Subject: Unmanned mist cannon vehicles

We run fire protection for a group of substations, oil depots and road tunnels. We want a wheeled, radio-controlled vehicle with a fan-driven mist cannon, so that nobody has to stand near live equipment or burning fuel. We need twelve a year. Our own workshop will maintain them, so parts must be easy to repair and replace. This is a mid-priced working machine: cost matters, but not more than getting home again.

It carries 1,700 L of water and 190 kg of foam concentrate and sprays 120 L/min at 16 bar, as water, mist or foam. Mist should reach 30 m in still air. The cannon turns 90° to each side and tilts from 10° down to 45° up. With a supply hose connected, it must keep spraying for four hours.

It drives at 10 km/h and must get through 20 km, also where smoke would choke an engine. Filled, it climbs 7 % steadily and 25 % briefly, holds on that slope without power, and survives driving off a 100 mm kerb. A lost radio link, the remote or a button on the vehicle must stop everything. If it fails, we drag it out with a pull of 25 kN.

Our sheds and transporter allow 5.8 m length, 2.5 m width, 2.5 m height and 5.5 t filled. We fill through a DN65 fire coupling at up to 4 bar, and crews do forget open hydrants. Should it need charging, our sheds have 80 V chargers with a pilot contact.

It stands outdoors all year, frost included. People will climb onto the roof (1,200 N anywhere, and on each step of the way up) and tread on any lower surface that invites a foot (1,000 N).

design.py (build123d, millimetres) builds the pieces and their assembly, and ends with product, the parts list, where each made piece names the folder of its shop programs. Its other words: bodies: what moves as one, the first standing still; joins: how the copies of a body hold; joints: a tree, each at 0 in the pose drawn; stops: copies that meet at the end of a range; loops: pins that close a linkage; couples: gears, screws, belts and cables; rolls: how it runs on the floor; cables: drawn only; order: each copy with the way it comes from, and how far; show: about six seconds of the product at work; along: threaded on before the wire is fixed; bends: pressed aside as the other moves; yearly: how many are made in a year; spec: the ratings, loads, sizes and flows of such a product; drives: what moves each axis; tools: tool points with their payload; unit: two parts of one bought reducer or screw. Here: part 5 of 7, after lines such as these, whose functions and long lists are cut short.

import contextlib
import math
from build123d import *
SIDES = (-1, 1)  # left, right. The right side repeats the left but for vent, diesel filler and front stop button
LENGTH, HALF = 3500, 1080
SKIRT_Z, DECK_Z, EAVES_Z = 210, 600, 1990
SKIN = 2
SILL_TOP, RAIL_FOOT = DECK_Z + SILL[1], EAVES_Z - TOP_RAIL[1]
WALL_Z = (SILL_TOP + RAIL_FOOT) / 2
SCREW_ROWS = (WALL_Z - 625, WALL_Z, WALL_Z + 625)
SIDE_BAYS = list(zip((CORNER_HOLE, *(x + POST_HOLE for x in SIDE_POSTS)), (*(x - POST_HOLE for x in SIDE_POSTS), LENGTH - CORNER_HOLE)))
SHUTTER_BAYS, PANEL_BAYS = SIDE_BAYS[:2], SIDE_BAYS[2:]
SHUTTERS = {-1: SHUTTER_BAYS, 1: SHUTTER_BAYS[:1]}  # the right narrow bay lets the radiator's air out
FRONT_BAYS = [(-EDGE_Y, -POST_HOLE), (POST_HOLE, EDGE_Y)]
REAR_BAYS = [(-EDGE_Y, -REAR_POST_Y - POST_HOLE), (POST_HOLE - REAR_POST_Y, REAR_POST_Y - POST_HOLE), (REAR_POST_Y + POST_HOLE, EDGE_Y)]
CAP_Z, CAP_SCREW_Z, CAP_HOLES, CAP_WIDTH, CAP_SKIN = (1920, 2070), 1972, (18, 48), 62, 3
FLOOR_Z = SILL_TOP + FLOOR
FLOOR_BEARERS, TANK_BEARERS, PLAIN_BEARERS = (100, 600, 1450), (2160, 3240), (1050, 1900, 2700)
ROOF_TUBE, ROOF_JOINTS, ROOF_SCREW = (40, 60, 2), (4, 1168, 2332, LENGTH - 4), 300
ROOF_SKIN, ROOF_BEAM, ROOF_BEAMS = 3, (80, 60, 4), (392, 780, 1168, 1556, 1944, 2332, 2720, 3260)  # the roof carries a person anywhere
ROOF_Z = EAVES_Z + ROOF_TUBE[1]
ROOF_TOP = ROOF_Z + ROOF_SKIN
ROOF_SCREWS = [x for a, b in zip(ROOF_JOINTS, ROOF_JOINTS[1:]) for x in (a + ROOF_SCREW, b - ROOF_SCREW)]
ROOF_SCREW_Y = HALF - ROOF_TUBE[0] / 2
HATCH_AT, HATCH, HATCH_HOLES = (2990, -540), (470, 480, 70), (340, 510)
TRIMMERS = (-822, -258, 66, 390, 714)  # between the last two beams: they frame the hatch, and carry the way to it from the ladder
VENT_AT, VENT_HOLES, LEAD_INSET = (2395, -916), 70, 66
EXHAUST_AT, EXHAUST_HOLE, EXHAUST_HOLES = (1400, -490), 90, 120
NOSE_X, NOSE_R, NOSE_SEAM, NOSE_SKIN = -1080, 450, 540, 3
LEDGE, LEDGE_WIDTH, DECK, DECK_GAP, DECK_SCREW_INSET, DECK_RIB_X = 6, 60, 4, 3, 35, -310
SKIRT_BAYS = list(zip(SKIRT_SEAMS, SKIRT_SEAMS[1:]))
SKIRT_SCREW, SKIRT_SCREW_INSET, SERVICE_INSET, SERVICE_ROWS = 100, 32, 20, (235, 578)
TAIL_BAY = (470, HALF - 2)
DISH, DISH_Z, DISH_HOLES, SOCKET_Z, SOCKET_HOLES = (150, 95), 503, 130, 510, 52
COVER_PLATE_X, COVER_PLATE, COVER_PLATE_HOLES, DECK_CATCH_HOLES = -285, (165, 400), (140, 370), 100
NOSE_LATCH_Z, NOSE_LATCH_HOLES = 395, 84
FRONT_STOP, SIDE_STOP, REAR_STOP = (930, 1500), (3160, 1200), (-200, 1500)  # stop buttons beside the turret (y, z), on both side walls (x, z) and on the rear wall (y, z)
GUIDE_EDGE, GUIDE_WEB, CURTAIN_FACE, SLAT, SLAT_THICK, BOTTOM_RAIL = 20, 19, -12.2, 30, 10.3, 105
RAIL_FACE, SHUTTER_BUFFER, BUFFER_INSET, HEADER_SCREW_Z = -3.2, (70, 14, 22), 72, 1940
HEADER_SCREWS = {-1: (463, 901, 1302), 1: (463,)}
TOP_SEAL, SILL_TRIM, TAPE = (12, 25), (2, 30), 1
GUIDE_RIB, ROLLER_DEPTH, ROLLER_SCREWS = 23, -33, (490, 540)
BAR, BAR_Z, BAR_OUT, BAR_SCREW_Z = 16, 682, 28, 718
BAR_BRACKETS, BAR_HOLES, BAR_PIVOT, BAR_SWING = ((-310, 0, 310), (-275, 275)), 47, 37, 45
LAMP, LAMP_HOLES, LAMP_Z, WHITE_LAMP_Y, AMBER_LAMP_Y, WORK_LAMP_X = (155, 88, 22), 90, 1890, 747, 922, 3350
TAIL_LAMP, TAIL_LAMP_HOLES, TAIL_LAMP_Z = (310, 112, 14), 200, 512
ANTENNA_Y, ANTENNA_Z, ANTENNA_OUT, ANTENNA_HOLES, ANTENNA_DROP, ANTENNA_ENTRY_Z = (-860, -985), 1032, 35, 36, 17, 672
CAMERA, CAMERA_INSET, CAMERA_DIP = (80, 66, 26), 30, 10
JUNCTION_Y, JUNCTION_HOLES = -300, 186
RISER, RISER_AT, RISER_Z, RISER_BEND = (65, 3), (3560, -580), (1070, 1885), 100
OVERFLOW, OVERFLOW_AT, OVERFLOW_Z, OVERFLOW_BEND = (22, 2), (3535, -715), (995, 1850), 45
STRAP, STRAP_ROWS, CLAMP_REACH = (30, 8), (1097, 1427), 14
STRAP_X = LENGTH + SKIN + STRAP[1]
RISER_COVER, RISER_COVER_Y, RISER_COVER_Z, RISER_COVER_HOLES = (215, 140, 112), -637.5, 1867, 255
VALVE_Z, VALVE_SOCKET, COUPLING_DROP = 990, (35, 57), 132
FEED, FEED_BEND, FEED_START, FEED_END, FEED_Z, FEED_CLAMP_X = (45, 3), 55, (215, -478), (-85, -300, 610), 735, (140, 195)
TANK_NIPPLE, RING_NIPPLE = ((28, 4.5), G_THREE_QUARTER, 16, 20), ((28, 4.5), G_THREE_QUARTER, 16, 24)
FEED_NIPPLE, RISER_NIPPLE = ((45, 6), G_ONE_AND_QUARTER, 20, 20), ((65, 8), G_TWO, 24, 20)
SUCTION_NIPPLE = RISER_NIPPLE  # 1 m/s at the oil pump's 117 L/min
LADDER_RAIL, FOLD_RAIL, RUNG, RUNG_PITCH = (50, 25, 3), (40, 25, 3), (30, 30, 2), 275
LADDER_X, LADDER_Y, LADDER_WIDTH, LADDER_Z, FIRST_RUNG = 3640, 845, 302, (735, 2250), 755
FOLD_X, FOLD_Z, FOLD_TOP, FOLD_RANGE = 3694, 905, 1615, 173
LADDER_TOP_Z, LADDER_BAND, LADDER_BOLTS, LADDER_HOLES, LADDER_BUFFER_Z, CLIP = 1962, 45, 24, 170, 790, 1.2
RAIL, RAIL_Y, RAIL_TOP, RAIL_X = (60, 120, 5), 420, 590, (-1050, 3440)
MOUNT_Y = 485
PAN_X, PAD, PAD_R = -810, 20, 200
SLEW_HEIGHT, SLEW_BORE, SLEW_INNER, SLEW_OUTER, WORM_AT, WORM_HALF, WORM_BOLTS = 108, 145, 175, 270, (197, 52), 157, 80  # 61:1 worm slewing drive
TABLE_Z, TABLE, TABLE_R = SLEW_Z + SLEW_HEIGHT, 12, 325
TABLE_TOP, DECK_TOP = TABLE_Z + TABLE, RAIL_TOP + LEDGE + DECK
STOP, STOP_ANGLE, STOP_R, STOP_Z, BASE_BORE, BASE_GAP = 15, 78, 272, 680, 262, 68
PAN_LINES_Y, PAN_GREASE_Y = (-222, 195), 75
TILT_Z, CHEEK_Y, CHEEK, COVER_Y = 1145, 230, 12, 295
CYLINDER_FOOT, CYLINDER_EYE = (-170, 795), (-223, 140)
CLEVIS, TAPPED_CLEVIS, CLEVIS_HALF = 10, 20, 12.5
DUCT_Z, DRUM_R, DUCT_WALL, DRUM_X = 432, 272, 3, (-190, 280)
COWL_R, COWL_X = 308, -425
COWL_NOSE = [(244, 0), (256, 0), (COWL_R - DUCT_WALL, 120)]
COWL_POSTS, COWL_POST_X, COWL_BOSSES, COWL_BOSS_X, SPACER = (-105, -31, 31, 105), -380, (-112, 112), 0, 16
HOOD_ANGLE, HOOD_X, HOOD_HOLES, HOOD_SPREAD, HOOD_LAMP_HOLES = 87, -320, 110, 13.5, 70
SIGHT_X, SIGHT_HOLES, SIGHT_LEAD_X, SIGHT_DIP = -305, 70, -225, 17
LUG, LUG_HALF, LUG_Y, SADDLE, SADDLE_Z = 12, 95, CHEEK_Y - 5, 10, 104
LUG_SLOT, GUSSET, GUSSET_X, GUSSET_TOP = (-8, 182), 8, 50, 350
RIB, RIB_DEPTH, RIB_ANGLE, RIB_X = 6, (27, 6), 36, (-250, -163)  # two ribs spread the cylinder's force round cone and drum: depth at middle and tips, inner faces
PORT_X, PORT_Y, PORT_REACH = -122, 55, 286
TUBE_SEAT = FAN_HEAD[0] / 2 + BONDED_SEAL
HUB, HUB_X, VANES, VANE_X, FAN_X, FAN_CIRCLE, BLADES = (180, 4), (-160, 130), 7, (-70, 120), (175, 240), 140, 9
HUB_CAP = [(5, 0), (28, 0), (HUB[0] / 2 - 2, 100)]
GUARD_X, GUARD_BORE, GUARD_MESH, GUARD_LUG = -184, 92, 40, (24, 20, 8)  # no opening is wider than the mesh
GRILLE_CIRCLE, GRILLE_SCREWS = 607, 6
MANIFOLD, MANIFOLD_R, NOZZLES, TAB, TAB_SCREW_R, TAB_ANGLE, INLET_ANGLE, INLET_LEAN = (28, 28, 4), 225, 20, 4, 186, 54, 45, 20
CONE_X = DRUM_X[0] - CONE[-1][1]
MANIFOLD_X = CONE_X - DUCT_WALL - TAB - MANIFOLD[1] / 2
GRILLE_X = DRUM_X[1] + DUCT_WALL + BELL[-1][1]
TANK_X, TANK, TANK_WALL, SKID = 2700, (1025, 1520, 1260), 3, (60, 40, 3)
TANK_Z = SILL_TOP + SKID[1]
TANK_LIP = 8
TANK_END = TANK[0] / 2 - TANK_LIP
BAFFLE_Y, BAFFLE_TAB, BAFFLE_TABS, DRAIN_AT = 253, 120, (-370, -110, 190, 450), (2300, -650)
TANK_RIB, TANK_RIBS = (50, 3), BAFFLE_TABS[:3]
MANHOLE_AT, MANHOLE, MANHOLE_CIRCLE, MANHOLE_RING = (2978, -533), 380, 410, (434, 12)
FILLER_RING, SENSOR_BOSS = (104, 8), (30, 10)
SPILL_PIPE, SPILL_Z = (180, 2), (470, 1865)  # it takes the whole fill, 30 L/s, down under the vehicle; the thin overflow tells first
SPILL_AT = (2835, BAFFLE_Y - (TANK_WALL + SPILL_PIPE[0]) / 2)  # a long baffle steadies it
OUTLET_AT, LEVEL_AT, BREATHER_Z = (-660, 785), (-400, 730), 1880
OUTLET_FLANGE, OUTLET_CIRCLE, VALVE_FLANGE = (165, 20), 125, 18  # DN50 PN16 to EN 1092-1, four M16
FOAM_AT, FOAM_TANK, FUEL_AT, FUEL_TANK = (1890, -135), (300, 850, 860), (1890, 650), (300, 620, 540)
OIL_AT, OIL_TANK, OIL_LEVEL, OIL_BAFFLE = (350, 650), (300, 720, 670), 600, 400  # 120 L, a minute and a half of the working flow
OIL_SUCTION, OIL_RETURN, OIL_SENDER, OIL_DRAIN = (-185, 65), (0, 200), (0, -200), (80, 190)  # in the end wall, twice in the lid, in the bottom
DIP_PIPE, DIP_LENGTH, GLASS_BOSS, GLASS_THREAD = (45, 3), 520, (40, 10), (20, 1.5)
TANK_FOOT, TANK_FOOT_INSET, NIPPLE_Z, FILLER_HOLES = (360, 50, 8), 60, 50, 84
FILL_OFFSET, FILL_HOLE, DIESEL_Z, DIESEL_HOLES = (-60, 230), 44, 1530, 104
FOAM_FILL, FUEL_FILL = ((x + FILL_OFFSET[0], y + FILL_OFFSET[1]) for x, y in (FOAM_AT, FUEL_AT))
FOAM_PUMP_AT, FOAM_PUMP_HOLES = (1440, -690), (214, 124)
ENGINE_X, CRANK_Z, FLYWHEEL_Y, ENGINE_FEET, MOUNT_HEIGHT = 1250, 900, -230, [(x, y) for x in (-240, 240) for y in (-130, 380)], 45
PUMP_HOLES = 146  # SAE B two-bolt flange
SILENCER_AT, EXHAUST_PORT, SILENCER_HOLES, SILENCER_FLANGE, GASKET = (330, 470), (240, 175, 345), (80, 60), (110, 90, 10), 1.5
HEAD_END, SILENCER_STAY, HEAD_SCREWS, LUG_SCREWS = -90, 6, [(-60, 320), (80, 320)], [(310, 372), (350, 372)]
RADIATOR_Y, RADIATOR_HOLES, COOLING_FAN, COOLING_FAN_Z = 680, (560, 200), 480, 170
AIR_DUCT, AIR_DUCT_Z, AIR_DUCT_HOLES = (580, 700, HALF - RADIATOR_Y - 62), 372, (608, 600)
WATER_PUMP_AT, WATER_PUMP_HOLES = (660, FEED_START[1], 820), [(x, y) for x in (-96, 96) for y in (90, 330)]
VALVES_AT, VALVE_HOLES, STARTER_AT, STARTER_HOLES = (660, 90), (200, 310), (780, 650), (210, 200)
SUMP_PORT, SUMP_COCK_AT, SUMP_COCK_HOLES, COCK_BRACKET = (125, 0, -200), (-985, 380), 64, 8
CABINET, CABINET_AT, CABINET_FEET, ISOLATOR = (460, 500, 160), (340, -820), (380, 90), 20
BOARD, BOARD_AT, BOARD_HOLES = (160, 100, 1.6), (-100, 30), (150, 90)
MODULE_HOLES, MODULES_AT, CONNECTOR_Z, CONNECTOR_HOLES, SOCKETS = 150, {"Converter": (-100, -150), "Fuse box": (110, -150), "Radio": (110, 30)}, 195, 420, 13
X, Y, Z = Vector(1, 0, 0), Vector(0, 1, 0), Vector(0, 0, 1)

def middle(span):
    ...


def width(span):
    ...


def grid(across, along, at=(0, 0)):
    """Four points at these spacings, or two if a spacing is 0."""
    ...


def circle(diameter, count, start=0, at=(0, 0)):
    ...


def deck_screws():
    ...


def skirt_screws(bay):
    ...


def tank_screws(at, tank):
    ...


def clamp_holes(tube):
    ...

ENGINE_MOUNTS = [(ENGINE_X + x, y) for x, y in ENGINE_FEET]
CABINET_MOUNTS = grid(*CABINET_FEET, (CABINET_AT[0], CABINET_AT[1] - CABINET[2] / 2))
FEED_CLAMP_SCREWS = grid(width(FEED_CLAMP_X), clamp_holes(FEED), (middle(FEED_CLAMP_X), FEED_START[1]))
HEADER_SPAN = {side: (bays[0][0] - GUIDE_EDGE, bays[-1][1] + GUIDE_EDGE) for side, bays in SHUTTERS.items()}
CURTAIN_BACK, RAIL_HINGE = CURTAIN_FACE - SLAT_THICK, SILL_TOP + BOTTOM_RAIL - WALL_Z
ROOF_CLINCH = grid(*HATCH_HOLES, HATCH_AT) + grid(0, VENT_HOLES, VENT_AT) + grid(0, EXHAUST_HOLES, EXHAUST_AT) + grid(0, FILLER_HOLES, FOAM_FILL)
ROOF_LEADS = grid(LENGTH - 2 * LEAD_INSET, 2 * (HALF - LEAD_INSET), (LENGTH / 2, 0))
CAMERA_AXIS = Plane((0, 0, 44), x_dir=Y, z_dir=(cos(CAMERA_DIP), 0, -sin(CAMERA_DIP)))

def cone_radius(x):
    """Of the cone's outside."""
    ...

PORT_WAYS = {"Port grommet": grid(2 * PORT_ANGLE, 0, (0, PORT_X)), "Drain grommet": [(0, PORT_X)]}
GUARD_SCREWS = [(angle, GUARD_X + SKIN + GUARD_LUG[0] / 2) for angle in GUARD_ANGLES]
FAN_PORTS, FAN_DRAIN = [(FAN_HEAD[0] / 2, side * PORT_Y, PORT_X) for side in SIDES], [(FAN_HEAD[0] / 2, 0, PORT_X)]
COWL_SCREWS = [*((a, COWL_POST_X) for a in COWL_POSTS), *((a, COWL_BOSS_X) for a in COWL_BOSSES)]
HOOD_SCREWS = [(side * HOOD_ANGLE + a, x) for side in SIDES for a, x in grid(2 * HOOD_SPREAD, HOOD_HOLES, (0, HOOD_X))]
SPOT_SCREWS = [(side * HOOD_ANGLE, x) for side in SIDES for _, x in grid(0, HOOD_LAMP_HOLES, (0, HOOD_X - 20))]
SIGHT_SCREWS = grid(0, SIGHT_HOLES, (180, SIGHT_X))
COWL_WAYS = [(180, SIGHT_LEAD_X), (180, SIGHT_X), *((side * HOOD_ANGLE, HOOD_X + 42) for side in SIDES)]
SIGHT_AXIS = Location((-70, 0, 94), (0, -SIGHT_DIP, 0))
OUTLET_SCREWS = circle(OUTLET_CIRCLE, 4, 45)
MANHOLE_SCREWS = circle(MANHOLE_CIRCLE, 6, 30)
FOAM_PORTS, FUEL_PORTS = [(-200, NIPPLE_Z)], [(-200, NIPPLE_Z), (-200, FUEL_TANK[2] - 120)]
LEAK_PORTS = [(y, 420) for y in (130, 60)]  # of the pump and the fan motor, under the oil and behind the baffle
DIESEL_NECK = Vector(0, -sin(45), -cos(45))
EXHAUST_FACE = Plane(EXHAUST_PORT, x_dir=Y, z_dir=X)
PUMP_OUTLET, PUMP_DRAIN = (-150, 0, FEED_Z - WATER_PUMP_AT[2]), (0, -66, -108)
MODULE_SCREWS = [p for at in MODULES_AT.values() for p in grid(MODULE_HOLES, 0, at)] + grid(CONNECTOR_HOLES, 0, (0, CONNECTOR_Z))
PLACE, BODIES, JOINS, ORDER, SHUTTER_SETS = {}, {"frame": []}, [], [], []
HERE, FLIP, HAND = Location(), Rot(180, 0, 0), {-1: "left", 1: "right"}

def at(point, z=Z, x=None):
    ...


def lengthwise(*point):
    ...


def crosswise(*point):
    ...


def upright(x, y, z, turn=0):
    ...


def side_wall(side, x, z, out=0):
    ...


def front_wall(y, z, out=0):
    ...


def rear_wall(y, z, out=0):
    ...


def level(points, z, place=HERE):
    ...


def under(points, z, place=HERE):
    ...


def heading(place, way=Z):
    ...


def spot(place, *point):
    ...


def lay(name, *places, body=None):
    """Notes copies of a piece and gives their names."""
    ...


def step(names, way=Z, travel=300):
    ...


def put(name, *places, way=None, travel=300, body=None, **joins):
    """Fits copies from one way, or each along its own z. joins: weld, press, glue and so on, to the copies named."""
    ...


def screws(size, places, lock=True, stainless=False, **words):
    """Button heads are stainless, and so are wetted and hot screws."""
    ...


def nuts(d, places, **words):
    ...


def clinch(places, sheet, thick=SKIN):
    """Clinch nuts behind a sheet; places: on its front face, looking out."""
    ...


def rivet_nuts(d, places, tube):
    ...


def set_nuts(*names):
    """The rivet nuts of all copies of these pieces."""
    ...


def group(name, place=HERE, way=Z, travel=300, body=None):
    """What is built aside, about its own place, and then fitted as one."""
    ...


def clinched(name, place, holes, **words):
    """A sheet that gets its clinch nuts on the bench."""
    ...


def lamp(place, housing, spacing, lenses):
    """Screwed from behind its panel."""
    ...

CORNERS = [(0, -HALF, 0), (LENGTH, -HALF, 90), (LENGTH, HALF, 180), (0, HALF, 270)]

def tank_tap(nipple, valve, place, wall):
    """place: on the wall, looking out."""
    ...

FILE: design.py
def build_water_tank():
    end = lambda x: lengthwise(TANK_X + x, 0, TANK_Z)
    bottom = put("Tank bottom", Pos(TANK_X, 0, TANK_Z))
    for y in (-MOUNT_Y, MOUNT_Y):
        skid = put("Tank skid", lengthwise(TANK_X, y, TANK_Z - SKID[1] / 2), way=-Z, weld=bottom)
        put("Skid sleeve", *(Pos(x, y, SILL_TOP) for x in TANK_BEARERS), travel=60, weld=skid)
    baffle = put("Cross baffle", end(0), way=Z, weld=bottom)
    long = put("Long baffle", *(at((TANK_X + u * TANK_END / 2, side * BAFFLE_Y, TANK_Z + TANK[2] / 2), -u * Y, u * X) for u in SIDES for side in SIDES), way=Z, travel=1300, weld=bottom + baffle)
    put("Spill pipe", Pos(*SPILL_AT, SPILL_Z[0]), travel=1500, weld=bottom + long[-1:])
    top = put("Tank top", Pos(TANK_X, 0, TANK_Z + TANK[2]) * FLIP, way=Z, travel=700, weld=bottom + baffle + long)
    front = put("Tank front", end(-TANK_END), way=-X, weld=bottom + top + long[:2])
    back = put("Tank back", end(TANK_END), way=X, weld=bottom + top + long[2:])
    for u, wall in zip(SIDES, (front, back)):
        put("Tank rib", *(crosswise(TANK_X + u * (TANK_END + (TANK_WALL + TANK_RIB[0]) / 2), 0, TANK_Z + TANK[2] / 2 + z) for z in TANK_RIBS), way=u * X, weld=wall)
    boss, drain, lid = at((TANK_X - TANK_END - TANK_WALL / 2, *LEVEL_AT), -X), Pos(*DRAIN_AT, TANK_Z + TANK_WALL) * FLIP, Pos(*MANHOLE_AT, TANK_Z + TANK[2] + MANHOLE_RING[1])
    put("Outlet flange", TANK_OUTLET * Pos(0, 0, -OUTLET_FLANGE[1]), weld=front)
    put("Sensor boss", boss, weld=front)
    put("Manhole ring", lid * Pos(0, 0, -MANHOLE_RING[1]), weld=top)
    put("Nipple", BREATHER, weld=top)
    tank_tap("Threaded nipple", "Drain cock", drain, bottom)
    put("Tank valve", TANK_OUTLET)
    screws("Hex M16x35", level(OUTLET_SCREWS, VALVE_FLANGE, TANK_OUTLET), stainless=True, travel=170)
    put("Level sensor", boss * Pos(0, 0, SENSOR_BOSS[1]))
    put("Manhole", lid)
    screws("Button M6x16", level(MANHOLE_SCREWS, 5, lid))
    for name, y, z in (("Riser grommet", RISER_AT[1], RISER_Z[1]), ("Overflow grommet", OVERFLOW_AT[1], OVERFLOW_Z[1])):
        put(name, lengthwise(TANK_X + TANK_END + TANK_WALL / 2, y, z), travel=40, press=back)


def small_tank(use, kind, centre, size, facing):
    floor, end = FLOOR_Z + TANK_FOOT[2], size[0] / 2 - TANK_LIP
    port = lambda y, z, turn=1: at((facing * (end + TANK_WALL / 2), y, z), facing * X, turn * Y)
    fittings = {"Filler cap": (0, 0), "Oil sender": OIL_SENDER} if use == "Oil" else {"Level sender": (0, 0)}
    with group(f"{use.lower()} tank", Pos(*centre, floor), travel=1500):
        shell = put(f"{use} trough", HERE)
        put(f"{kind} tank foot", *level(grid(0, size[1] - 2 * TANK_FOOT_INSET), -TANK_FOOT[2]), way=-Z, weld=shell)
        baffle = put("Oil baffle", crosswise(0, 0, TANK_WALL), way=Z, travel=size[2], weld=shell) if use == "Oil" else []
        ported = put(f"{use} port end", lengthwise(facing * end, 0, 0), way=facing * X, weld=shell + baffle)
        plain = put(f"{use} end", lengthwise(-facing * end, 0, 0), way=-facing * X, weld=shell + baffle)
        if use == "Oil":
            with group("oil lid", Pos(0, 0, size[2] - TANK_WALL), travel=size[2]):
                lid = put("Oil lid", HERE, weld=shell + ported + plain)
                put("Dip pipe", upright(*OIL_RETURN, 0, 90), way=-Z, weld=lid)
                put("Oil nipple", Pos(*OIL_RETURN, TANK_WALL), weld=lid)
            glass, suction = at((0, size[1] / 2, OIL_LEVEL), Y), port(*OIL_SUCTION) * Pos(0, 0, SUCTION_NIPPLE[3])
            put("Fuel nipple", *(port(*p) for p in LEAK_PORTS), weld=ported)
            put("Fuel outlet", Pos(*OIL_DRAIN, -TANK_NIPPLE[3]) * FLIP, travel=40, weld=shell)
            put("Suction nipple", suction, travel=40, weld=ported)
            put("Glass boss", glass, travel=40, weld=shell)
        else:
            lid = put(f"{use} lid", Pos(0, 0, size[2] - TANK_WALL), weld=shell + ported + plain)
            put(f"{use} filler nipple", Pos(*FILL_OFFSET, size[2]), weld=lid)
        put(f"{kind} filler ring", *level(fittings.values(), size[2]), weld=lid)
        if use == "Foam":
            tank_tap("Threaded nipple", "Drain cock", port(*FOAM_PORTS[0]), ported)
        if use == "Fuel":
            put("Fuel nipple", port(*FUEL_PORTS[1]), weld=ported)
            tank_tap("Fuel outlet", "Fuel valve", port(*FUEL_PORTS[0], -1), ported)
        if use == "Oil":
            put("Suction cock", suction * Pos(0, 0, SUCTION_NIPPLE[2]), travel=40)
        for name, place in fittings.items():
            put(name, Pos(*place, size[2] + FILLER_RING[1]), travel=320)
            screws("Button M5x10", level(grid(0, FILLER_HOLES, place), size[2] + FILLER_RING[1] + 4))
    screws("Cap M8x25", level(tank_screws(centre, size), floor))


def build_cabinet():
    shell = put("Cabinet", HERE)
    corners = grid(CABINET[0] - 2 * SKIN, CABINET[1] - 2 * SKIN)
    put("Cabinet corner", *(upright(*corner, SKIN + 2.5, turn) for corner, turn in zip(corners, (0, 270, 90, 180))), travel=200, weld=shell)
    clinch(level(MODULE_SCREWS, SKIN) + LID_FIXINGS, shell)
    put("Standoff", *level(grid(*BOARD_HOLES, BOARD_AT), 0), way=-Z, travel=20, press=shell)
    put("Control board", Pos(*BOARD_AT, 8), travel=200)
    screws("Button M3x6", level(grid(*BOARD_HOLES, BOARD_AT), 8 + BOARD[2]))
    for name, place in (*MODULES_AT.items(), ("Connector panel", (0, CONNECTOR_Z))):
        put(name, Pos(*place, SKIN), travel=200)
    screws("Button M5x8", level(MODULE_SCREWS, SKIN + 3))


def bolt_down(size, bearers, z):
    points = [(x, side * MOUNT_Y) for x in bearers for side in SIDES]
    screws(size, level(points, z), lock=False)
    nuts(12, under(points, RAIL_TOP))

def fit_machinery():
    with group("water tank", travel=1500):
        build_water_tank()
    bolt_down("Hex M12x120", TANK_BEARERS, TANK_Z)
    put("Engine mount", *level(ENGINE_MOUNTS, FLOOR_Z), travel=50)
    with group("engine", Pos(ENGINE_X, 0, CRANK_Z), travel=1500):
        put("Engine", HERE)
        put("Hose fitting", lengthwise(*SUMP_PORT), travel=30)
        put("Exhaust gasket", Location(EXHAUST_FACE), travel=30)
        put("Silencer", HERE, way=X)
        screws("Hex M8x25", level(grid(*SILENCER_HOLES), GASKET + SILENCER_FLANGE[2], Location(EXHAUST_FACE)), lock=False, stainless=True)
        stay = crosswise(0, HEAD_END, 0)
        put("Silencer stay", stay, travel=150)
        screws("Hex M8x25", level(HEAD_SCREWS + LUG_SCREWS, SILENCER_STAY, stay), lock=False, stainless=True)
        put("Oil pump", crosswise(0, FLYWHEEL_Y, 0))
        screws("Hex M12x35", level(grid(PUMP_HOLES, 0), 16, crosswise(0, FLYWHEEL_Y, 0)))
    screws("Cap M10x30", level(ENGINE_MOUNTS, FLOOR_Z + MOUNT_HEIGHT + 12))
    put("Sump cock", SUMP_COCK, travel=60)
    screws("Button M6x12", level(grid(SUMP_COCK_HOLES, 0), 5, SUMP_COCK))
    with group("water pump", Pos(WATER_PUMP_AT), travel=1500):
        put("Water pump", HERE)
        put("Drain cock", at(PUMP_DRAIN, -Y, Z), travel=40)
        put("Strainer", at((0, -80, 0), -Y, -Z), travel=60)  # its bowl comes off to the rear, behind the wide shutter
        put("Proportioner", at(PUMP_OUTLET, -X, -Y), travel=60)
    screws("Hex M8x30", level(WATER_PUMP_HOLES, FLOOR_Z + 10, Pos(*WATER_PUMP_AT[:2])))
    for name, centre, spacing in (("Radiator", (ENGINE_X, RADIATOR_Y), RADIATOR_HOLES), ("Valve bank", VALVES_AT, VALVE_HOLES), ("Starter battery", STARTER_AT, STARTER_HOLES),
                                  ("Foam pump", FOAM_PUMP_AT, FOAM_PUMP_HOLES)):
        put(name, Pos(*centre, FLOOR_Z), travel=[(0, 45, 0), (0, 0, 1500)] if name == "Radiator" else 1500)
        screws("Hex M8x30", level(grid(*spacing, centre), FLOOR_Z + 10))
    duct = at((ENGINE_X, RADIATOR_Y + 60, FLOOR_Z + AIR_DUCT_Z), Y, -X)
    with group("air duct", duct, travel=[(-30, 0, 0), (0, 0, 500)]):
        put("Air duct", Rot(0, 0, 180), way=-Y, travel=100, weld=put("Air duct", HERE))
    screws("Button M6x12", level(grid(*AIR_DUCT_HOLES), SKIN, duct))
    small_tank("Foam", "Foam", FOAM_AT, FOAM_TANK, -1)
    small_tank("Fuel", "Oil", FUEL_AT, FUEL_TANK, -1)
    small_tank("Oil", "Oil", OIL_AT, OIL_TANK, 1)
    put("Level glass", PLACE["Glass boss"][0] * Pos(0, 0, GLASS_BOSS[1]), travel=40)
    put("Drain cock", PLACE["Fuel outlet"][-1] * Pos(0, 0, TANK_NIPPLE[2]), travel=40)  # the oil tank's, under the floor
    for box in JUNCTIONS:
        put("Junction box", box, way=-Vector(heading(box, X)))
        screws("Button M5x16", under(grid(0, JUNCTION_HOLES), -4, box))
    put("Cabinet mount", *level(CABINET_MOUNTS, FLOOR_Z), travel=40)
    with group("cabinet", CABINET_BACK, Y, 1500):
        build_cabinet()
    screws("Button M6x10", level(CABINET_MOUNTS, FLOOR_Z + ISOLATOR + SKIN))
    with group("cabinet lid", CABINET_BACK, travel=400):
        put("Cabinet gasket", Pos(0, 0, CABINET[2] - 1), way=-Z, travel=40, glue=put("Cabinet lid", HERE))
    screws("Button M5x8", [CABINET_BACK * place * Pos(0, 0, SKIN + 0.1) for place in LID_FIXINGS])


def fit_deck():
    deck = put("Deck", Pos(0, 0, RAIL_TOP + LEDGE))
    set_nuts("Deck")
    put("Deck grommet", *level([(PAN_X + WORM_AT[0], y) for y in PAN_LINES_Y], DECK_TOP), travel=20, press=deck)
    screws("Button M6x12", level(deck_screws(), DECK_TOP))
    clinched("Deck plate", Pos(COVER_PLATE_X, 0, DECK_TOP), level(grid(0, DECK_CATCH_HOLES, (COVER_PLATE_X, 0)), DECK_TOP + SKIN))
    screws("Button M5x12", level(grid(*COVER_PLATE_HOLES, (COVER_PLATE_X, 0)), DECK_TOP + 2))
    put("Deck catch", Pos(COVER_PLATE_X, 0, DECK_TOP + 2))
    screws("Button M5x8", level(grid(0, DECK_CATCH_HOLES, (COVER_PLATE_X, 0)), DECK_TOP + 5))
    latch = front_wall(0, NOSE_LATCH_Z, -NOSE_X)
    put("Nose latch", latch)
    screws("Button M6x20", level(grid(0, NOSE_LATCH_HOLES), 5, latch))
    with group("feed", travel=300):
        elbow = put("Feed elbow", HERE)
        put("Feed nipple", *(end * Pos(0, 0, FEED_NIPPLE[3]) for end in FEED_ENDS), travel=40, weld=elbow)
        for x in FEED_CLAMP_X:
            put("Feed clamp", at((x, FEED_START[1], FLOOR_Z), Z, -Y), way=X, travel=200, clamp=elbow)
    screws("Button M6x16", level(FEED_CLAMP_SCREWS, FLOOR_Z + 4))
    put("Feed fitting", *FEED_SEATS, travel=30)


def screw_panel(place, bay):
    """place: the middle of its inner face."""
    screws("Button M6x16", level([(u - middle(bay), z - WALL_Z) for u in bay for z in SCREW_ROWS], SKIN, place))


def screw_skirt(place, bay):
    screws("Button M6x16", [place * at((u - middle(bay), DECK_Z - SKIRT_Z - SKIN, -SKIRT_SCREW_INSET), -Y) for u in skirt_screws(bay)])


def fit_socket(name, place):
    put(name, place, travel=80)
    screws("Button M5x10", level(grid(SOCKET_HOLES, SOCKET_HOLES), 4, place))


def clad_side(side):
    skirt = lambda k: side_wall(side, middle(SKIRT_BAYS[k]), SKIRT_Z)
    dish, socket = skirt(1) * Pos(0, DISH_Z - SKIRT_Z), skirt(4) * Pos(0, SOCKET_Z - SKIRT_Z)
    put("Short skirt", skirt(0))
    clinched("Isolator skirt", skirt(1), level(grid(DISH_HOLES + 8, 0), 0, dish))
    if side < 0:
        clinched("Socket skirt", skirt(4), level(grid(SOCKET_HOLES, SOCKET_HOLES), 0, socket))
        fit_socket("Charging socket", socket)
    else:
        put("Plain skirt", skirt(4))
    for k in (0, 1, 4):
        screw_skirt(skirt(k), SKIRT_BAYS[k])
    step(lay("Isolator dish", dish) + lay("Isolator handle", dish, body=f"{HAND[side]} isolator"), side * Y, 120)
    screws("Button M5x8", level(grid(DISH_HOLES + 8, 0), 2, dish))
    put("Service panel", skirt(2) * Pos(0, 0, -SKIN))
    screws("Button M6x16", [side_wall(side, x, z) for x in SERVICE_SCREWS for z in SERVICE_ROWS])
    names = ("Narrow side panel", "Wide side panel", "Stop side panel") if side < 0 else ("Vent panel", "Filler side panel", "Wide side panel", "Stop side panel")
    for name, bay in zip(names, SIDE_BAYS[len(SHUTTERS[side]):]):
        panel = crosswise(middle(bay), side * (HALF + SKIN / 2) + SKIN / 2, WALL_Z)
        if bay is PANEL_BAYS[2]:
            with group("lamp panel", way=side * Y):
                stop = side_wall(side, *SIDE_STOP, SKIN)
                clinch(level(grid(SOCKET_HOLES, SOCKET_HOLES), 0, stop), put(name, panel))
                fit_socket("Stop button", stop)
                lamp(side_wall(side, WORK_LAMP_X, LAMP_Z, SKIN), "Work lamp", LAMP_HOLES, [("Work lamp lens", 0)])
        elif name == "Filler side panel":
            with group("filler panel", way=side * Y):
                clinch(level(grid(DIESEL_HOLES, 0), 0, DIESEL), put(name, panel))
                put("Diesel filler", DIESEL, way=Vector(heading(DIESEL, -DIESEL_NECK)), travel=150)
                screws("Button M5x8", level(grid(DIESEL_HOLES, 0), 3, DIESEL))
        else:
            put(name, panel, way=side * Y)
        screw_panel(side_wall(side, middle(bay), WALL_Z), bay)


def fit_shutters(side):
    top_rail, sill = ([f"{HAND[side].title()} {name}-1"] for name in ("top rail", "sill"))
    for size, bay, brackets in zip(("Wide", "Narrow"), SHUTTERS[side], BAR_BRACKETS):
        guides, name = [at((end * width(bay) / 2, 0, 0), end * Y, -end * X) for end in SIDES], f"{HAND[side]} {size.lower()}"
        moves, swings = f"{name} shutter", f"{name} bar"
        with group("shutter", side_wall(side, middle(bay), WALL_Z), travel=300):
            buffers = level(grid(width(bay) - 2 * BUFFER_INSET, 0, (0, RAIL_HINGE)), CURTAIN_FACE)
            shutter = step(lay(f"{size} roller", HERE) + lay(f"{size} curtain", HERE) + lay(f"{size} bottom rail", HERE, body=moves) + lay("Shutter buffer", *buffers, body=moves))
            for end, guide in zip(SIDES, guides):
                with group("shutter guide", way=end * X, travel=60):
                    put("Guide seal", guide, way=-end * X, travel=30, glue=put(f"{HAND[end].title()} shutter guide", guide))
                screws("Button M5x10", [guide * lengthwise(GUIDE_RIB + 3, ROLLER_DEPTH, end * z) for z in ROLLER_SCREWS])
        wall = lambda u, z, out=0: side_wall(side, middle(bay) + u, z, out)
        put(f"{size} top seal", lengthwise(middle(bay), side * (HALF - TOP_SEAL[0] / 2), RAIL_FOOT - TOP_SEAL[1] / 2), way=side * Y, travel=40, glue=top_rail)
        tape = put(f"{size} tape", lengthwise(middle(bay), side * (HALF + TAPE / 2), SILL_TOP - SILL_TRIM[1] / 2), way=side * Y, travel=40, glue=sill)
        put(f"{size} sill trim", lengthwise(middle(bay), side * (HALF + TAPE + SILL_TRIM[0] / 2), SILL_TOP - SILL_TRIM[1] / 2), way=side * Y, travel=40, glue=tape)
        screws("Button M6x16", [side_wall(side, x, WALL_Z, 3) for x in bay])
        with group("lift bar", way=side * Y, travel=100):
            bar = put(f"{size} lift bar", lengthwise(middle(bay), side * (HALF + BAR_OUT), BAR_Z), way=Z, body=swings)
            for u in sorted(brackets, key=abs):
                seat = wall(u, BAR_SCREW_Z, RAIL_FACE)
                lock = step(lay("Bar bracket", seat, body=moves) + lay("Bar arm", seat, body=swings), math.copysign(1, u) * X, width(bay) / 2 + 50 - abs(u))
                JOINS.append([lock[1], *bar, "clamp"])
            SHUTTER_SETS.append((moves, swings, side, spot(seat, 0, 0, BAR_PIVOT), lock, shutter))
        screws("Button M5x20", [wall(u + end * BAR_HOLES / 2, BAR_SCREW_Z, RAIL_FACE + 12) for u in brackets for end in SIDES], body=moves)
        for end, x in zip(SIDES, bay):
            put("Bar catch", side_wall(side, x, SCREW_ROWS[0], 3), way=Z, travel=60)
        screws("Button M6x25", [side_wall(side, x, SCREW_ROWS[0], 9) for x in bay])
    put(f"{HAND[side].title()} header", at((middle(HEADER_SPAN[side]), side * HALF, SCREW_ROWS[2]), side * X, side * Y), way=side * Y)
    screws("Button M6x20", [side_wall(side, x, SCREW_ROWS[2], 6) for bay in SHUTTERS[side] for x in bay])
    screws("Button M5x16", [side_wall(side, x, HEADER_SCREW_Z, 6) for x in HEADER_SCREWS[side]])


def clad_front():
    for side, bay in zip(SIDES, FRONT_BAYS[::-1]):
        panel = front_wall(-middle(bay), WALL_Z)
        with group("front panel", travel=[(-8, 0, 0), (0, 0, 150), (-300, 0, 0)]):
            sheet = put(f"{HAND[side].title()} front panel", panel)
            if side < 0:
                clinch([front_wall(*p, SKIN) for y in ANTENNA_Y for p in grid(ANTENNA_HOLES, 0, (y, ANTENNA_Z - ANTENNA_DROP))], sheet)
                put("Cable grommet", *(front_wall(y, ANTENNA_ENTRY_Z, SKIN) for y in ANTENNA_Y), travel=20, press=sheet)
            else:
                clinch(level(grid(SOCKET_HOLES, SOCKET_HOLES), 0, STOP_BUTTONS[0]), sheet)
            lamp(front_wall(side * WHITE_LAMP_Y, LAMP_Z, SKIN), "Work lamp", LAMP_HOLES, [("Work lamp lens", 0)])
            lamp(front_wall(side * AMBER_LAMP_Y, LAMP_Z, SKIN), "Warning lamp", LAMP_HOLES, [("Warning lamp lens", 0)])
        screw_panel(panel, bay)
    fit_socket("Stop button", STOP_BUTTONS[0])
    for y in ANTENNA_Y:
        bracket, foot = front_wall(y, ANTENNA_Z, SKIN), Pos(-SKIN - ANTENNA_OUT, y, ANTENNA_Z)
        put("Antenna bracket", bracket)
        screws("Button M5x8", level(grid(ANTENNA_HOLES, 0, (0, -ANTENNA_DROP)), 3, bracket))
        step(lay("Antenna", foot) + lay("Antenna ferrule", foot), Z, 40)
        nuts(12, [foot * Pos(0, 0, -3) * FLIP])


def clad_rear():
    panels = [rear_wall(middle(bay), WALL_Z) for bay in REAR_BAYS]
    clinched("Riser panel", panels[0], [rear_wall(RISER_COVER_Y - RISER_COVER_HOLES / 2, RISER_COVER_Z, SKIN)])
    clinched("Rear panel", panels[1], level(grid(SOCKET_HOLES, SOCKET_HOLES), 0, STOP_BUTTONS[3]))
    put("Ladder panel", panels[2])
    for panel, bay in zip(panels, REAR_BAYS):
        screw_panel(panel, bay)
    fit_socket("Stop button", STOP_BUTTONS[3])
    for side in SIDES:
        skirt = rear_wall(side * middle(TAIL_BAY), SKIRT_Z)
        with group("tail skirt", skirt, side * X, 700):
            put("Tail skirt", HERE)
            lamp(Pos(0, TAIL_LAMP_Z - SKIRT_Z), "Tail lamp", TAIL_LAMP_HOLES, [("Indicator lens", 100 * side), ("Tail lens", 0), ("Reversing lens", -100 * side)])
        screw_skirt(skirt, TAIL_BAY)
    put("Pipe strap", *(rear_wall(middle(REAR_BAYS[0]), z, SKIN) for z in STRAP_ROWS))
    screws("Button M6x25", [rear_wall(y, z, STRAP_X - LENGTH) for y in REAR_BAYS[0] for z in STRAP_ROWS])
    for name, tube, (x, y), (low, _) in (("Overflow", OVERFLOW, OVERFLOW_AT, OVERFLOW_Z), ("Riser", RISER, RISER_AT, RISER_Z)):
        clamps = [rear_wall(y, z, STRAP_X - LENGTH) for z in STRAP_ROWS[::-1]]
        with group(name.lower(), way=X, travel=450):
            pipe = put(name, Pos(x, y, low))
            for clamp in clamps:
                put(f"{name} clamp", clamp, way=-Z, travel=480, clamp=pipe)
            if tube is RISER:
                put("Riser nipple", Pos(x, y, low - RISER_NIPPLE[3]) * FLIP, travel=40, weld=pipe)
                _, ball, grip = step(lay("Fill valve", VALVE) + lay("Fill ball", VALVE, body="fill lever") + lay("Valve grip", VALVE, body="fill lever"), -Z, 60)
                JOINS.append([grip, ball, "glue"])  # the grip is dipped onto the lever
                step(lay("Fill coupling", VALVE) + lay("Coupling cap", VALVE * lengthwise(108, 0, -COUPLING_DROP)), -Z, 60)
        screws("Button M6x10", [place for clamp in clamps for place in level(grid(clamp_holes(tube), 0), 4, clamp)])
    put("Riser cover", at((LENGTH + SKIN, RISER_COVER_Y, RISER_COVER_Z), X, Z))
    screws("Button M5x16", [rear_wall(y, z, 2 * SKIN) for y, z in grid(RISER_COVER_HOLES, 0, (RISER_COVER_Y, RISER_COVER_Z))])


def fit_ladder():
    rungs = [FIRST_RUNG + k * RUNG_PITCH for k in range(6)]
    rail_y = LADDER_WIDTH / 2 - LADDER_RAIL[1] / 2
    put("Top ladder bracket", Pos(LENGTH, LADDER_Y, LADDER_TOP_Z), way=X)
    screws("Hex M8x20", [rear_wall(y, z, 4) for y, z in grid(LADDER_HOLES, 0, (LADDER_Y, LADDER_TOP_Z))])
    with group("hinge bracket", way=X):
        strap = put("Ladder strap", rear_wall(middle(REAR_BAYS[2]), FOLD_Z, SKIN))
        put("Hinge bracket", Pos(STRAP_X, LADDER_Y, FOLD_Z), way=X, weld=strap)
    screws("Hex M8x30", [rear_wall(y, FOLD_Z, STRAP_X - LENGTH) for y in REAR_BAYS[2]])
    with group("ladder", Pos(LADDER_X, LADDER_Y), X):
        rail = put("Ladder rail", Pos(0, -rail_y, LADDER_Z[0]))
        steps = put("Rung", *(crosswise(0, 0, z) for z in rungs if z != rungs[3]), way=Y, weld=rail) + put("Clip rung", crosswise(0, 0, rungs[3]), way=Y, weld=rail)
        rail += put("Ladder rail", Pos(0, rail_y, LADDER_Z[0]), way=Y, weld=steps)
        rivet_nuts(5, [lengthwise(RUNG[0] / 2, 0, rungs[3])], steps[-1:])
        for side, tube in zip(SIDES, rail):
            rivet_nuts(5, [lengthwise(LADDER_RAIL[0] / 2, side * rail_y, LADDER_BUFFER_Z)], [tube])
            rivet_nuts(6, [at((0, side * LADDER_WIDTH / 2, z + end * LADDER_BOLTS / 2), side * Y) for z in (FOLD_Z, LADDER_TOP_Z) for end in SIDES], [tube])
            put("Rail plug", Pos(0, side * rail_y, LADDER_Z[1]), travel=30, press=[tube])
        put("Ladder buffer", *(Pos(LADDER_RAIL[0] / 2, side * rail_y, LADDER_BUFFER_Z) for side in SIDES), way=X)
        put("Ladder clip", Pos(RUNG[0] / 2, 0, rungs[3]), way=X)
        screws("Button M5x16", [lengthwise(LADDER_RAIL[0] / 2 + 6, side * rail_y, LADDER_BUFFER_Z) for side in SIDES])
        screws("Button M5x12", [lengthwise(RUNG[0] / 2 + CLIP, 0, rungs[3])])
    screws("Button M6x16", [at((LADDER_X, LADDER_Y + side * (LADDER_WIDTH / 2 + 4), z + end * LADDER_BOLTS / 2), side * Y) for side in SIDES for z in (FOLD_Z, LADDER_TOP_Z) for end in SIDES])
    with group("folding ladder", Pos(FOLD_X, LADDER_Y), X, body="folding ladder"):
        rail = put("Fold rail", Pos(0, 0.5 - rail_y, FOLD_Z))
        steps = put("Fold rung", *(crosswise(0, 0, z) for z in rungs[1:4]), way=Y, weld=rail)
        rail += put("Fold rail", Pos(0, rail_y - 0.5, FOLD_Z), way=Y, weld=steps)
        for side, tube in zip(SIDES, rail):
            put("Fold rail plug", Pos(0, side * (rail_y - 0.5), FOLD_TOP), travel=30, press=[tube])
    for side in SIDES:
        pin = at((FOLD_X, LADDER_Y + side * (LADDER_WIDTH / 2 + 4 - 30), FOLD_Z), side * Y)
        put("Ladder pin", pin, travel=60)
        nuts(8, [pin * FLIP])


def fit_roof():
    tube_z, first = EAVES_Z + ROOF_TUBE[1] / 2, ROOF_JOINTS[0] + ROOF_TUBE[0] / 2
    ends = (first, LENGTH - first)
    with group("roof"):
        edge = put("Roof edge", lengthwise(LENGTH / 2, -ROOF_SCREW_Y, tube_z), way=Z)
        bows = put("Roof beam", *(crosswise(x, 0, tube_z) for x in ROOF_BEAMS), way=Y, weld=edge)
        trimmers = put("Roof trimmer", *(lengthwise(middle(ROOF_BEAMS[-2:]), y, tube_z) for y in TRIMMERS), way=Z, weld=bows[-2:])
        bows += put("Roof bow", *(crosswise(x, 0, tube_z) for x in ends), way=Y, weld=edge)
        edge += put("Roof edge", lengthwise(LENGTH / 2, ROOF_SCREW_Y, tube_z), way=Y, weld=bows)
        for side, tube in zip(SIDES, edge):
            put("Roof sleeve", *(Pos(x, side * ROOF_SCREW_Y, EAVES_Z) for x in ROOF_SCREWS), travel=80, weld=[tube])
        for name, start, end in zip(("Front", "Middle", "Rear"), ROOF_JOINTS, ROOF_JOINTS[1:]):
            below = [bow for bow, x in zip(bows, ROOF_BEAMS + ends) if start <= x <= end] + trimmers * (name == "Rear")
            sheet = put(f"{name} roof sheet", Pos(0, 0, ROOF_Z), weld=edge + below)
            on_sheet = lambda points: level([p for p in points if start < p[0] < end], ROOF_TOP)
            clinch(on_sheet(ROOF_CLINCH), sheet, ROOF_SKIN)
            put("Cable grommet", *on_sheet(ROOF_LEADS), travel=20, press=sheet)
    screws("Cap M6x80", level([(x, side * ROOF_SCREW_Y) for x in ROOF_SCREWS for side in SIDES], ROOF_TOP))
    put("Roof hatch", Pos(*HATCH_AT, ROOF_TOP))
    screws("Button M5x10", level(grid(*HATCH_HOLES, HATCH_AT), ROOF_TOP + SKIN))
    for name, centre, spacing, flange in (("Roof vent", VENT_AT, VENT_HOLES, 3), ("Exhaust outlet", EXHAUST_AT, EXHAUST_HOLES, 3), ("Filler cap", FOAM_FILL, FILLER_HOLES, 4)):
        put(name, Pos(*centre, ROOF_TOP))
        screws("Button M5x10", level(grid(0, spacing, centre), ROOF_TOP + flange))
    for x, y, turn in CORNERS:
        corner, camera = upright(x, y, 0, turn), upright(CAMERA_INSET, CAMERA_INSET, CAP_Z[1], 225)
        with group("corner camera", corner):
            put("Corner cap", HERE)
            step(lay("Corner camera", camera) + lay("Camera face", camera * Location(CAMERA_AXIS)))
            screws("Button M6x12", under([(0, 0)], -CAP_SKIN, camera))
        screws("Button M5x16", [corner * place for u in CAP_HOLES for place in (at((u, -CAP_SKIN, CAP_SCREW_Z), -Y), at((-CAP_SKIN, u, CAP_SCREW_Z), -X))])


def weld_pedestal():
    table = put("Turntable", Pos(0, 0, TABLE_Z))
    put("Pan dog", at((-STOP_R, 0, STOP_Z), Y, -X), way=-Z, weld=table)
    put("Foot lug", crosswise(CYLINDER_FOOT[0], -CLEVIS_HALF, CYLINDER_FOOT[1]), way=Z, weld=table)
    put("Tapped foot lug", crosswise(CYLINDER_FOOT[0], CLEVIS_HALF, CYLINDER_FOOT[1]), way=Z, weld=table)
    put("Cheek", *(crosswise(0, side * (CHEEK_Y + CHEEK / 2), TILT_Z) for side in SIDES), way=Z, weld=table)
    for turn in (0, 180):
        housing = put("Drive housing", upright(0, 0, TABLE_TOP, turn), weld=table)
        put("Lid frame", Rot(0, 0, turn) * LID, weld=housing)
    set_nuts("Lid frame")


def weld_barrel():
    drum = put("Drum", DUCT)
    with group("fan hub", DUCT, travel=500):
        hub = put("Hub tube", HERE)
        put("Hub fairing", Pos(0, 0, HUB_X[0] - HUB_CAP[-1][1]), way=-Z, weld=hub)
        put("Motor plate", Pos(0, 0, HUB_X[1]), weld=hub)
        for k in range(VANES):
            turn = Rot(0, 0, 360 * k / VANES)
            JOINS.append([*put("Guide vane", turn * at((HUB[0] / 2, 0, 0), Y, Z), way=Vector(heading(turn, X)), weld=hub), *drum, "weld"])
    with group("fan guard", way=-X):
        guard, seat = put("Fan guard", DUCT * Pos(0, 0, GUARD_X)), DRUM_R - DUCT_WALL - 0.2
        put("Guard lug", *(on_duct(a, x, seat - GUARD_LUG[2] / 2) for a, x in GUARD_SCREWS), way=X, weld=guard)
    screws("Button M6x12", [on_duct(a, x, DRUM_R) for a, x in GUARD_SCREWS])
    cone = put("Cone", DUCT * Pos(0, 0, CONE_X), way=-X, weld=drum)
    put("Bell", DUCT * Pos(0, 0, DRUM_X[1] + DUCT_WALL), weld=drum)
    saddles = put("Saddle", *(lengthwise(end * (LUG_HALF - SADDLE), 0, 0) for end in SIDES), way=-Z, weld=drum)
    for side in SIDES:
        lug = put("Tilt lug", crosswise(0, side * (LUG_Y - LUG / 2), 0), way=side * Y, weld=drum + saddles)
        put("Lug gusset", *(at((end * GUSSET_X, 0, 0), side * X, side * Y) for end in SIDES), way=side * Y, weld=drum + lug)
    ribs = put("Cone rib", DUCT * Pos(0, 0, RIB_X[0] - RIB), way=-Z, weld=cone) + put("Drum rib", DUCT * Pos(0, 0, RIB_X[1]), way=-Z, weld=drum)
    put("Eye lug", crosswise(CYLINDER_EYE[0], -CLEVIS_HALF, CYLINDER_EYE[1]), way=-Z, weld=drum + cone + ribs)
    put("Tapped eye lug", crosswise(CYLINDER_EYE[0], CLEVIS_HALF, CYLINDER_EYE[1]), way=-Z, weld=drum + cone + ribs)
    put("Cowl post", *(on_duct(a, COWL_POST_X, cone_radius(COWL_POST_X)) for a in COWL_POSTS), weld=cone)
    put("Cowl boss", *(on_duct(a, COWL_BOSS_X, DRUM_R) for a in COWL_BOSSES), weld=drum)
    set_nuts("Cone", "Bell")
    for name, spots in PORT_WAYS.items():
        put(name, *(on_duct(a, x, DRUM_R) for a, x in spots), travel=20, press=drum)

def build_barrel():
    weld_barrel()
    step(lay("Fan motor", DUCT) + lay("Fan shaft", DUCT, body="fan"), X, 520)
    screws("Cap M10x30", level(circle(FAN_CIRCLE, 4, 45), HUB_X[1] + 26, DUCT))
    for seal, tube, fitting, ports in (("Port seal", "Port tube", "Hose fitting", FAN_PORTS), ("Drain seal", "Drain tube", "Drain fitting", FAN_DRAIN)):
        put(seal, *(DUCT * at(port, X, Z) for port in ports), travel=PORT_REACH)
        put(tube, *(DUCT * at((TUBE_SEAT, y, x), -X, Z) for _, y, x in ports), way=-Z, travel=PORT_REACH + 20)
        put(fitting, *(DUCT * at((PORT_REACH, y, x), X, Z) for _, y, x in ports), travel=30)
    put("Impeller", DUCT, body="fan")
    screws("Cap M10x30", [DUCT * Pos(0, 0, FAN_X[1])], body="fan")
    put("Grille", DUCT * Pos(0, 0, GRILLE_X))
    screws("Button M5x12", level(circle(GRILLE_CIRCLE, GRILLE_SCREWS, 30), GRILLE_X + SKIN, DUCT))
    with group("nozzle ring", DUCT, -Z, 150):
        spray = Pos(0, 0, MANIFOLD_X) * FLIP
        ring = put("Nozzle ring", spray)
        put("Ring tab", *(Rot(0, 0, TAB_ANGLE + 90 * k) * Pos(TAB_SCREW_R, 0, CONE_X - DUCT_WALL - TAB) for k in range(4)), weld=ring)
        put("Ring inlet", RING_INLET, travel=40, weld=ring)
        put("Ring fitting", RING_INLET * Pos(0, 0, RING_NIPPLE[2]), travel=30)
        put("Nozzle", *level(circle(2 * MANIFOLD_R, NOZZLES, 180 / NOZZLES), MANIFOLD[1] / 2, spray), travel=30)
    screws("Button M6x16", under(circle(2 * TAB_SCREW_R, 4, TAB_ANGLE), CONE_X - DUCT_WALL - TAB, DUCT))
    with group("cowl", way=-X, travel=950):
        cowl = put("Cowl", DUCT)
        put("Cowl nose", DUCT * Pos(0, 0, COWL_X - COWL_NOSE[-1][1]), way=-X, weld=cowl)
        set_nuts("Cowl")
        put("Cowl grommet", *(on_duct(a, x, COWL_R - DUCT_WALL) * FLIP for a, x in COWL_WAYS), travel=20, press=cowl)
        sight = on_duct(180, SIGHT_X, COWL_R)
        step(lay("Sight bracket", sight) + lay("Aiming camera", sight * SIGHT_AXIS) + lay("Camera front", sight * SIGHT_AXIS))
        screws("Button M5x8", [on_duct(a, x, COWL_R - DUCT_WALL - 0.04) * FLIP for a, x in SIGHT_SCREWS])
        put("Spot lamp", *(on_duct(side * HOOD_ANGLE, HOOD_X - 20, COWL_R) for side in SIDES))
        screws("Button M5x16", [on_duct(a, x, COWL_R + 3) for a, x in SPOT_SCREWS])
        put("Lamp hood", *(on_duct(side * HOOD_ANGLE, HOOD_X, COWL_R) for side in SIDES))
        screws("Button M5x12", [on_duct(a, x, COWL_R + SKIN) for a, x in HOOD_SCREWS])
    screws("Button M6x12", [on_duct(a, x, COWL_R) for a, x in COWL_SCREWS])
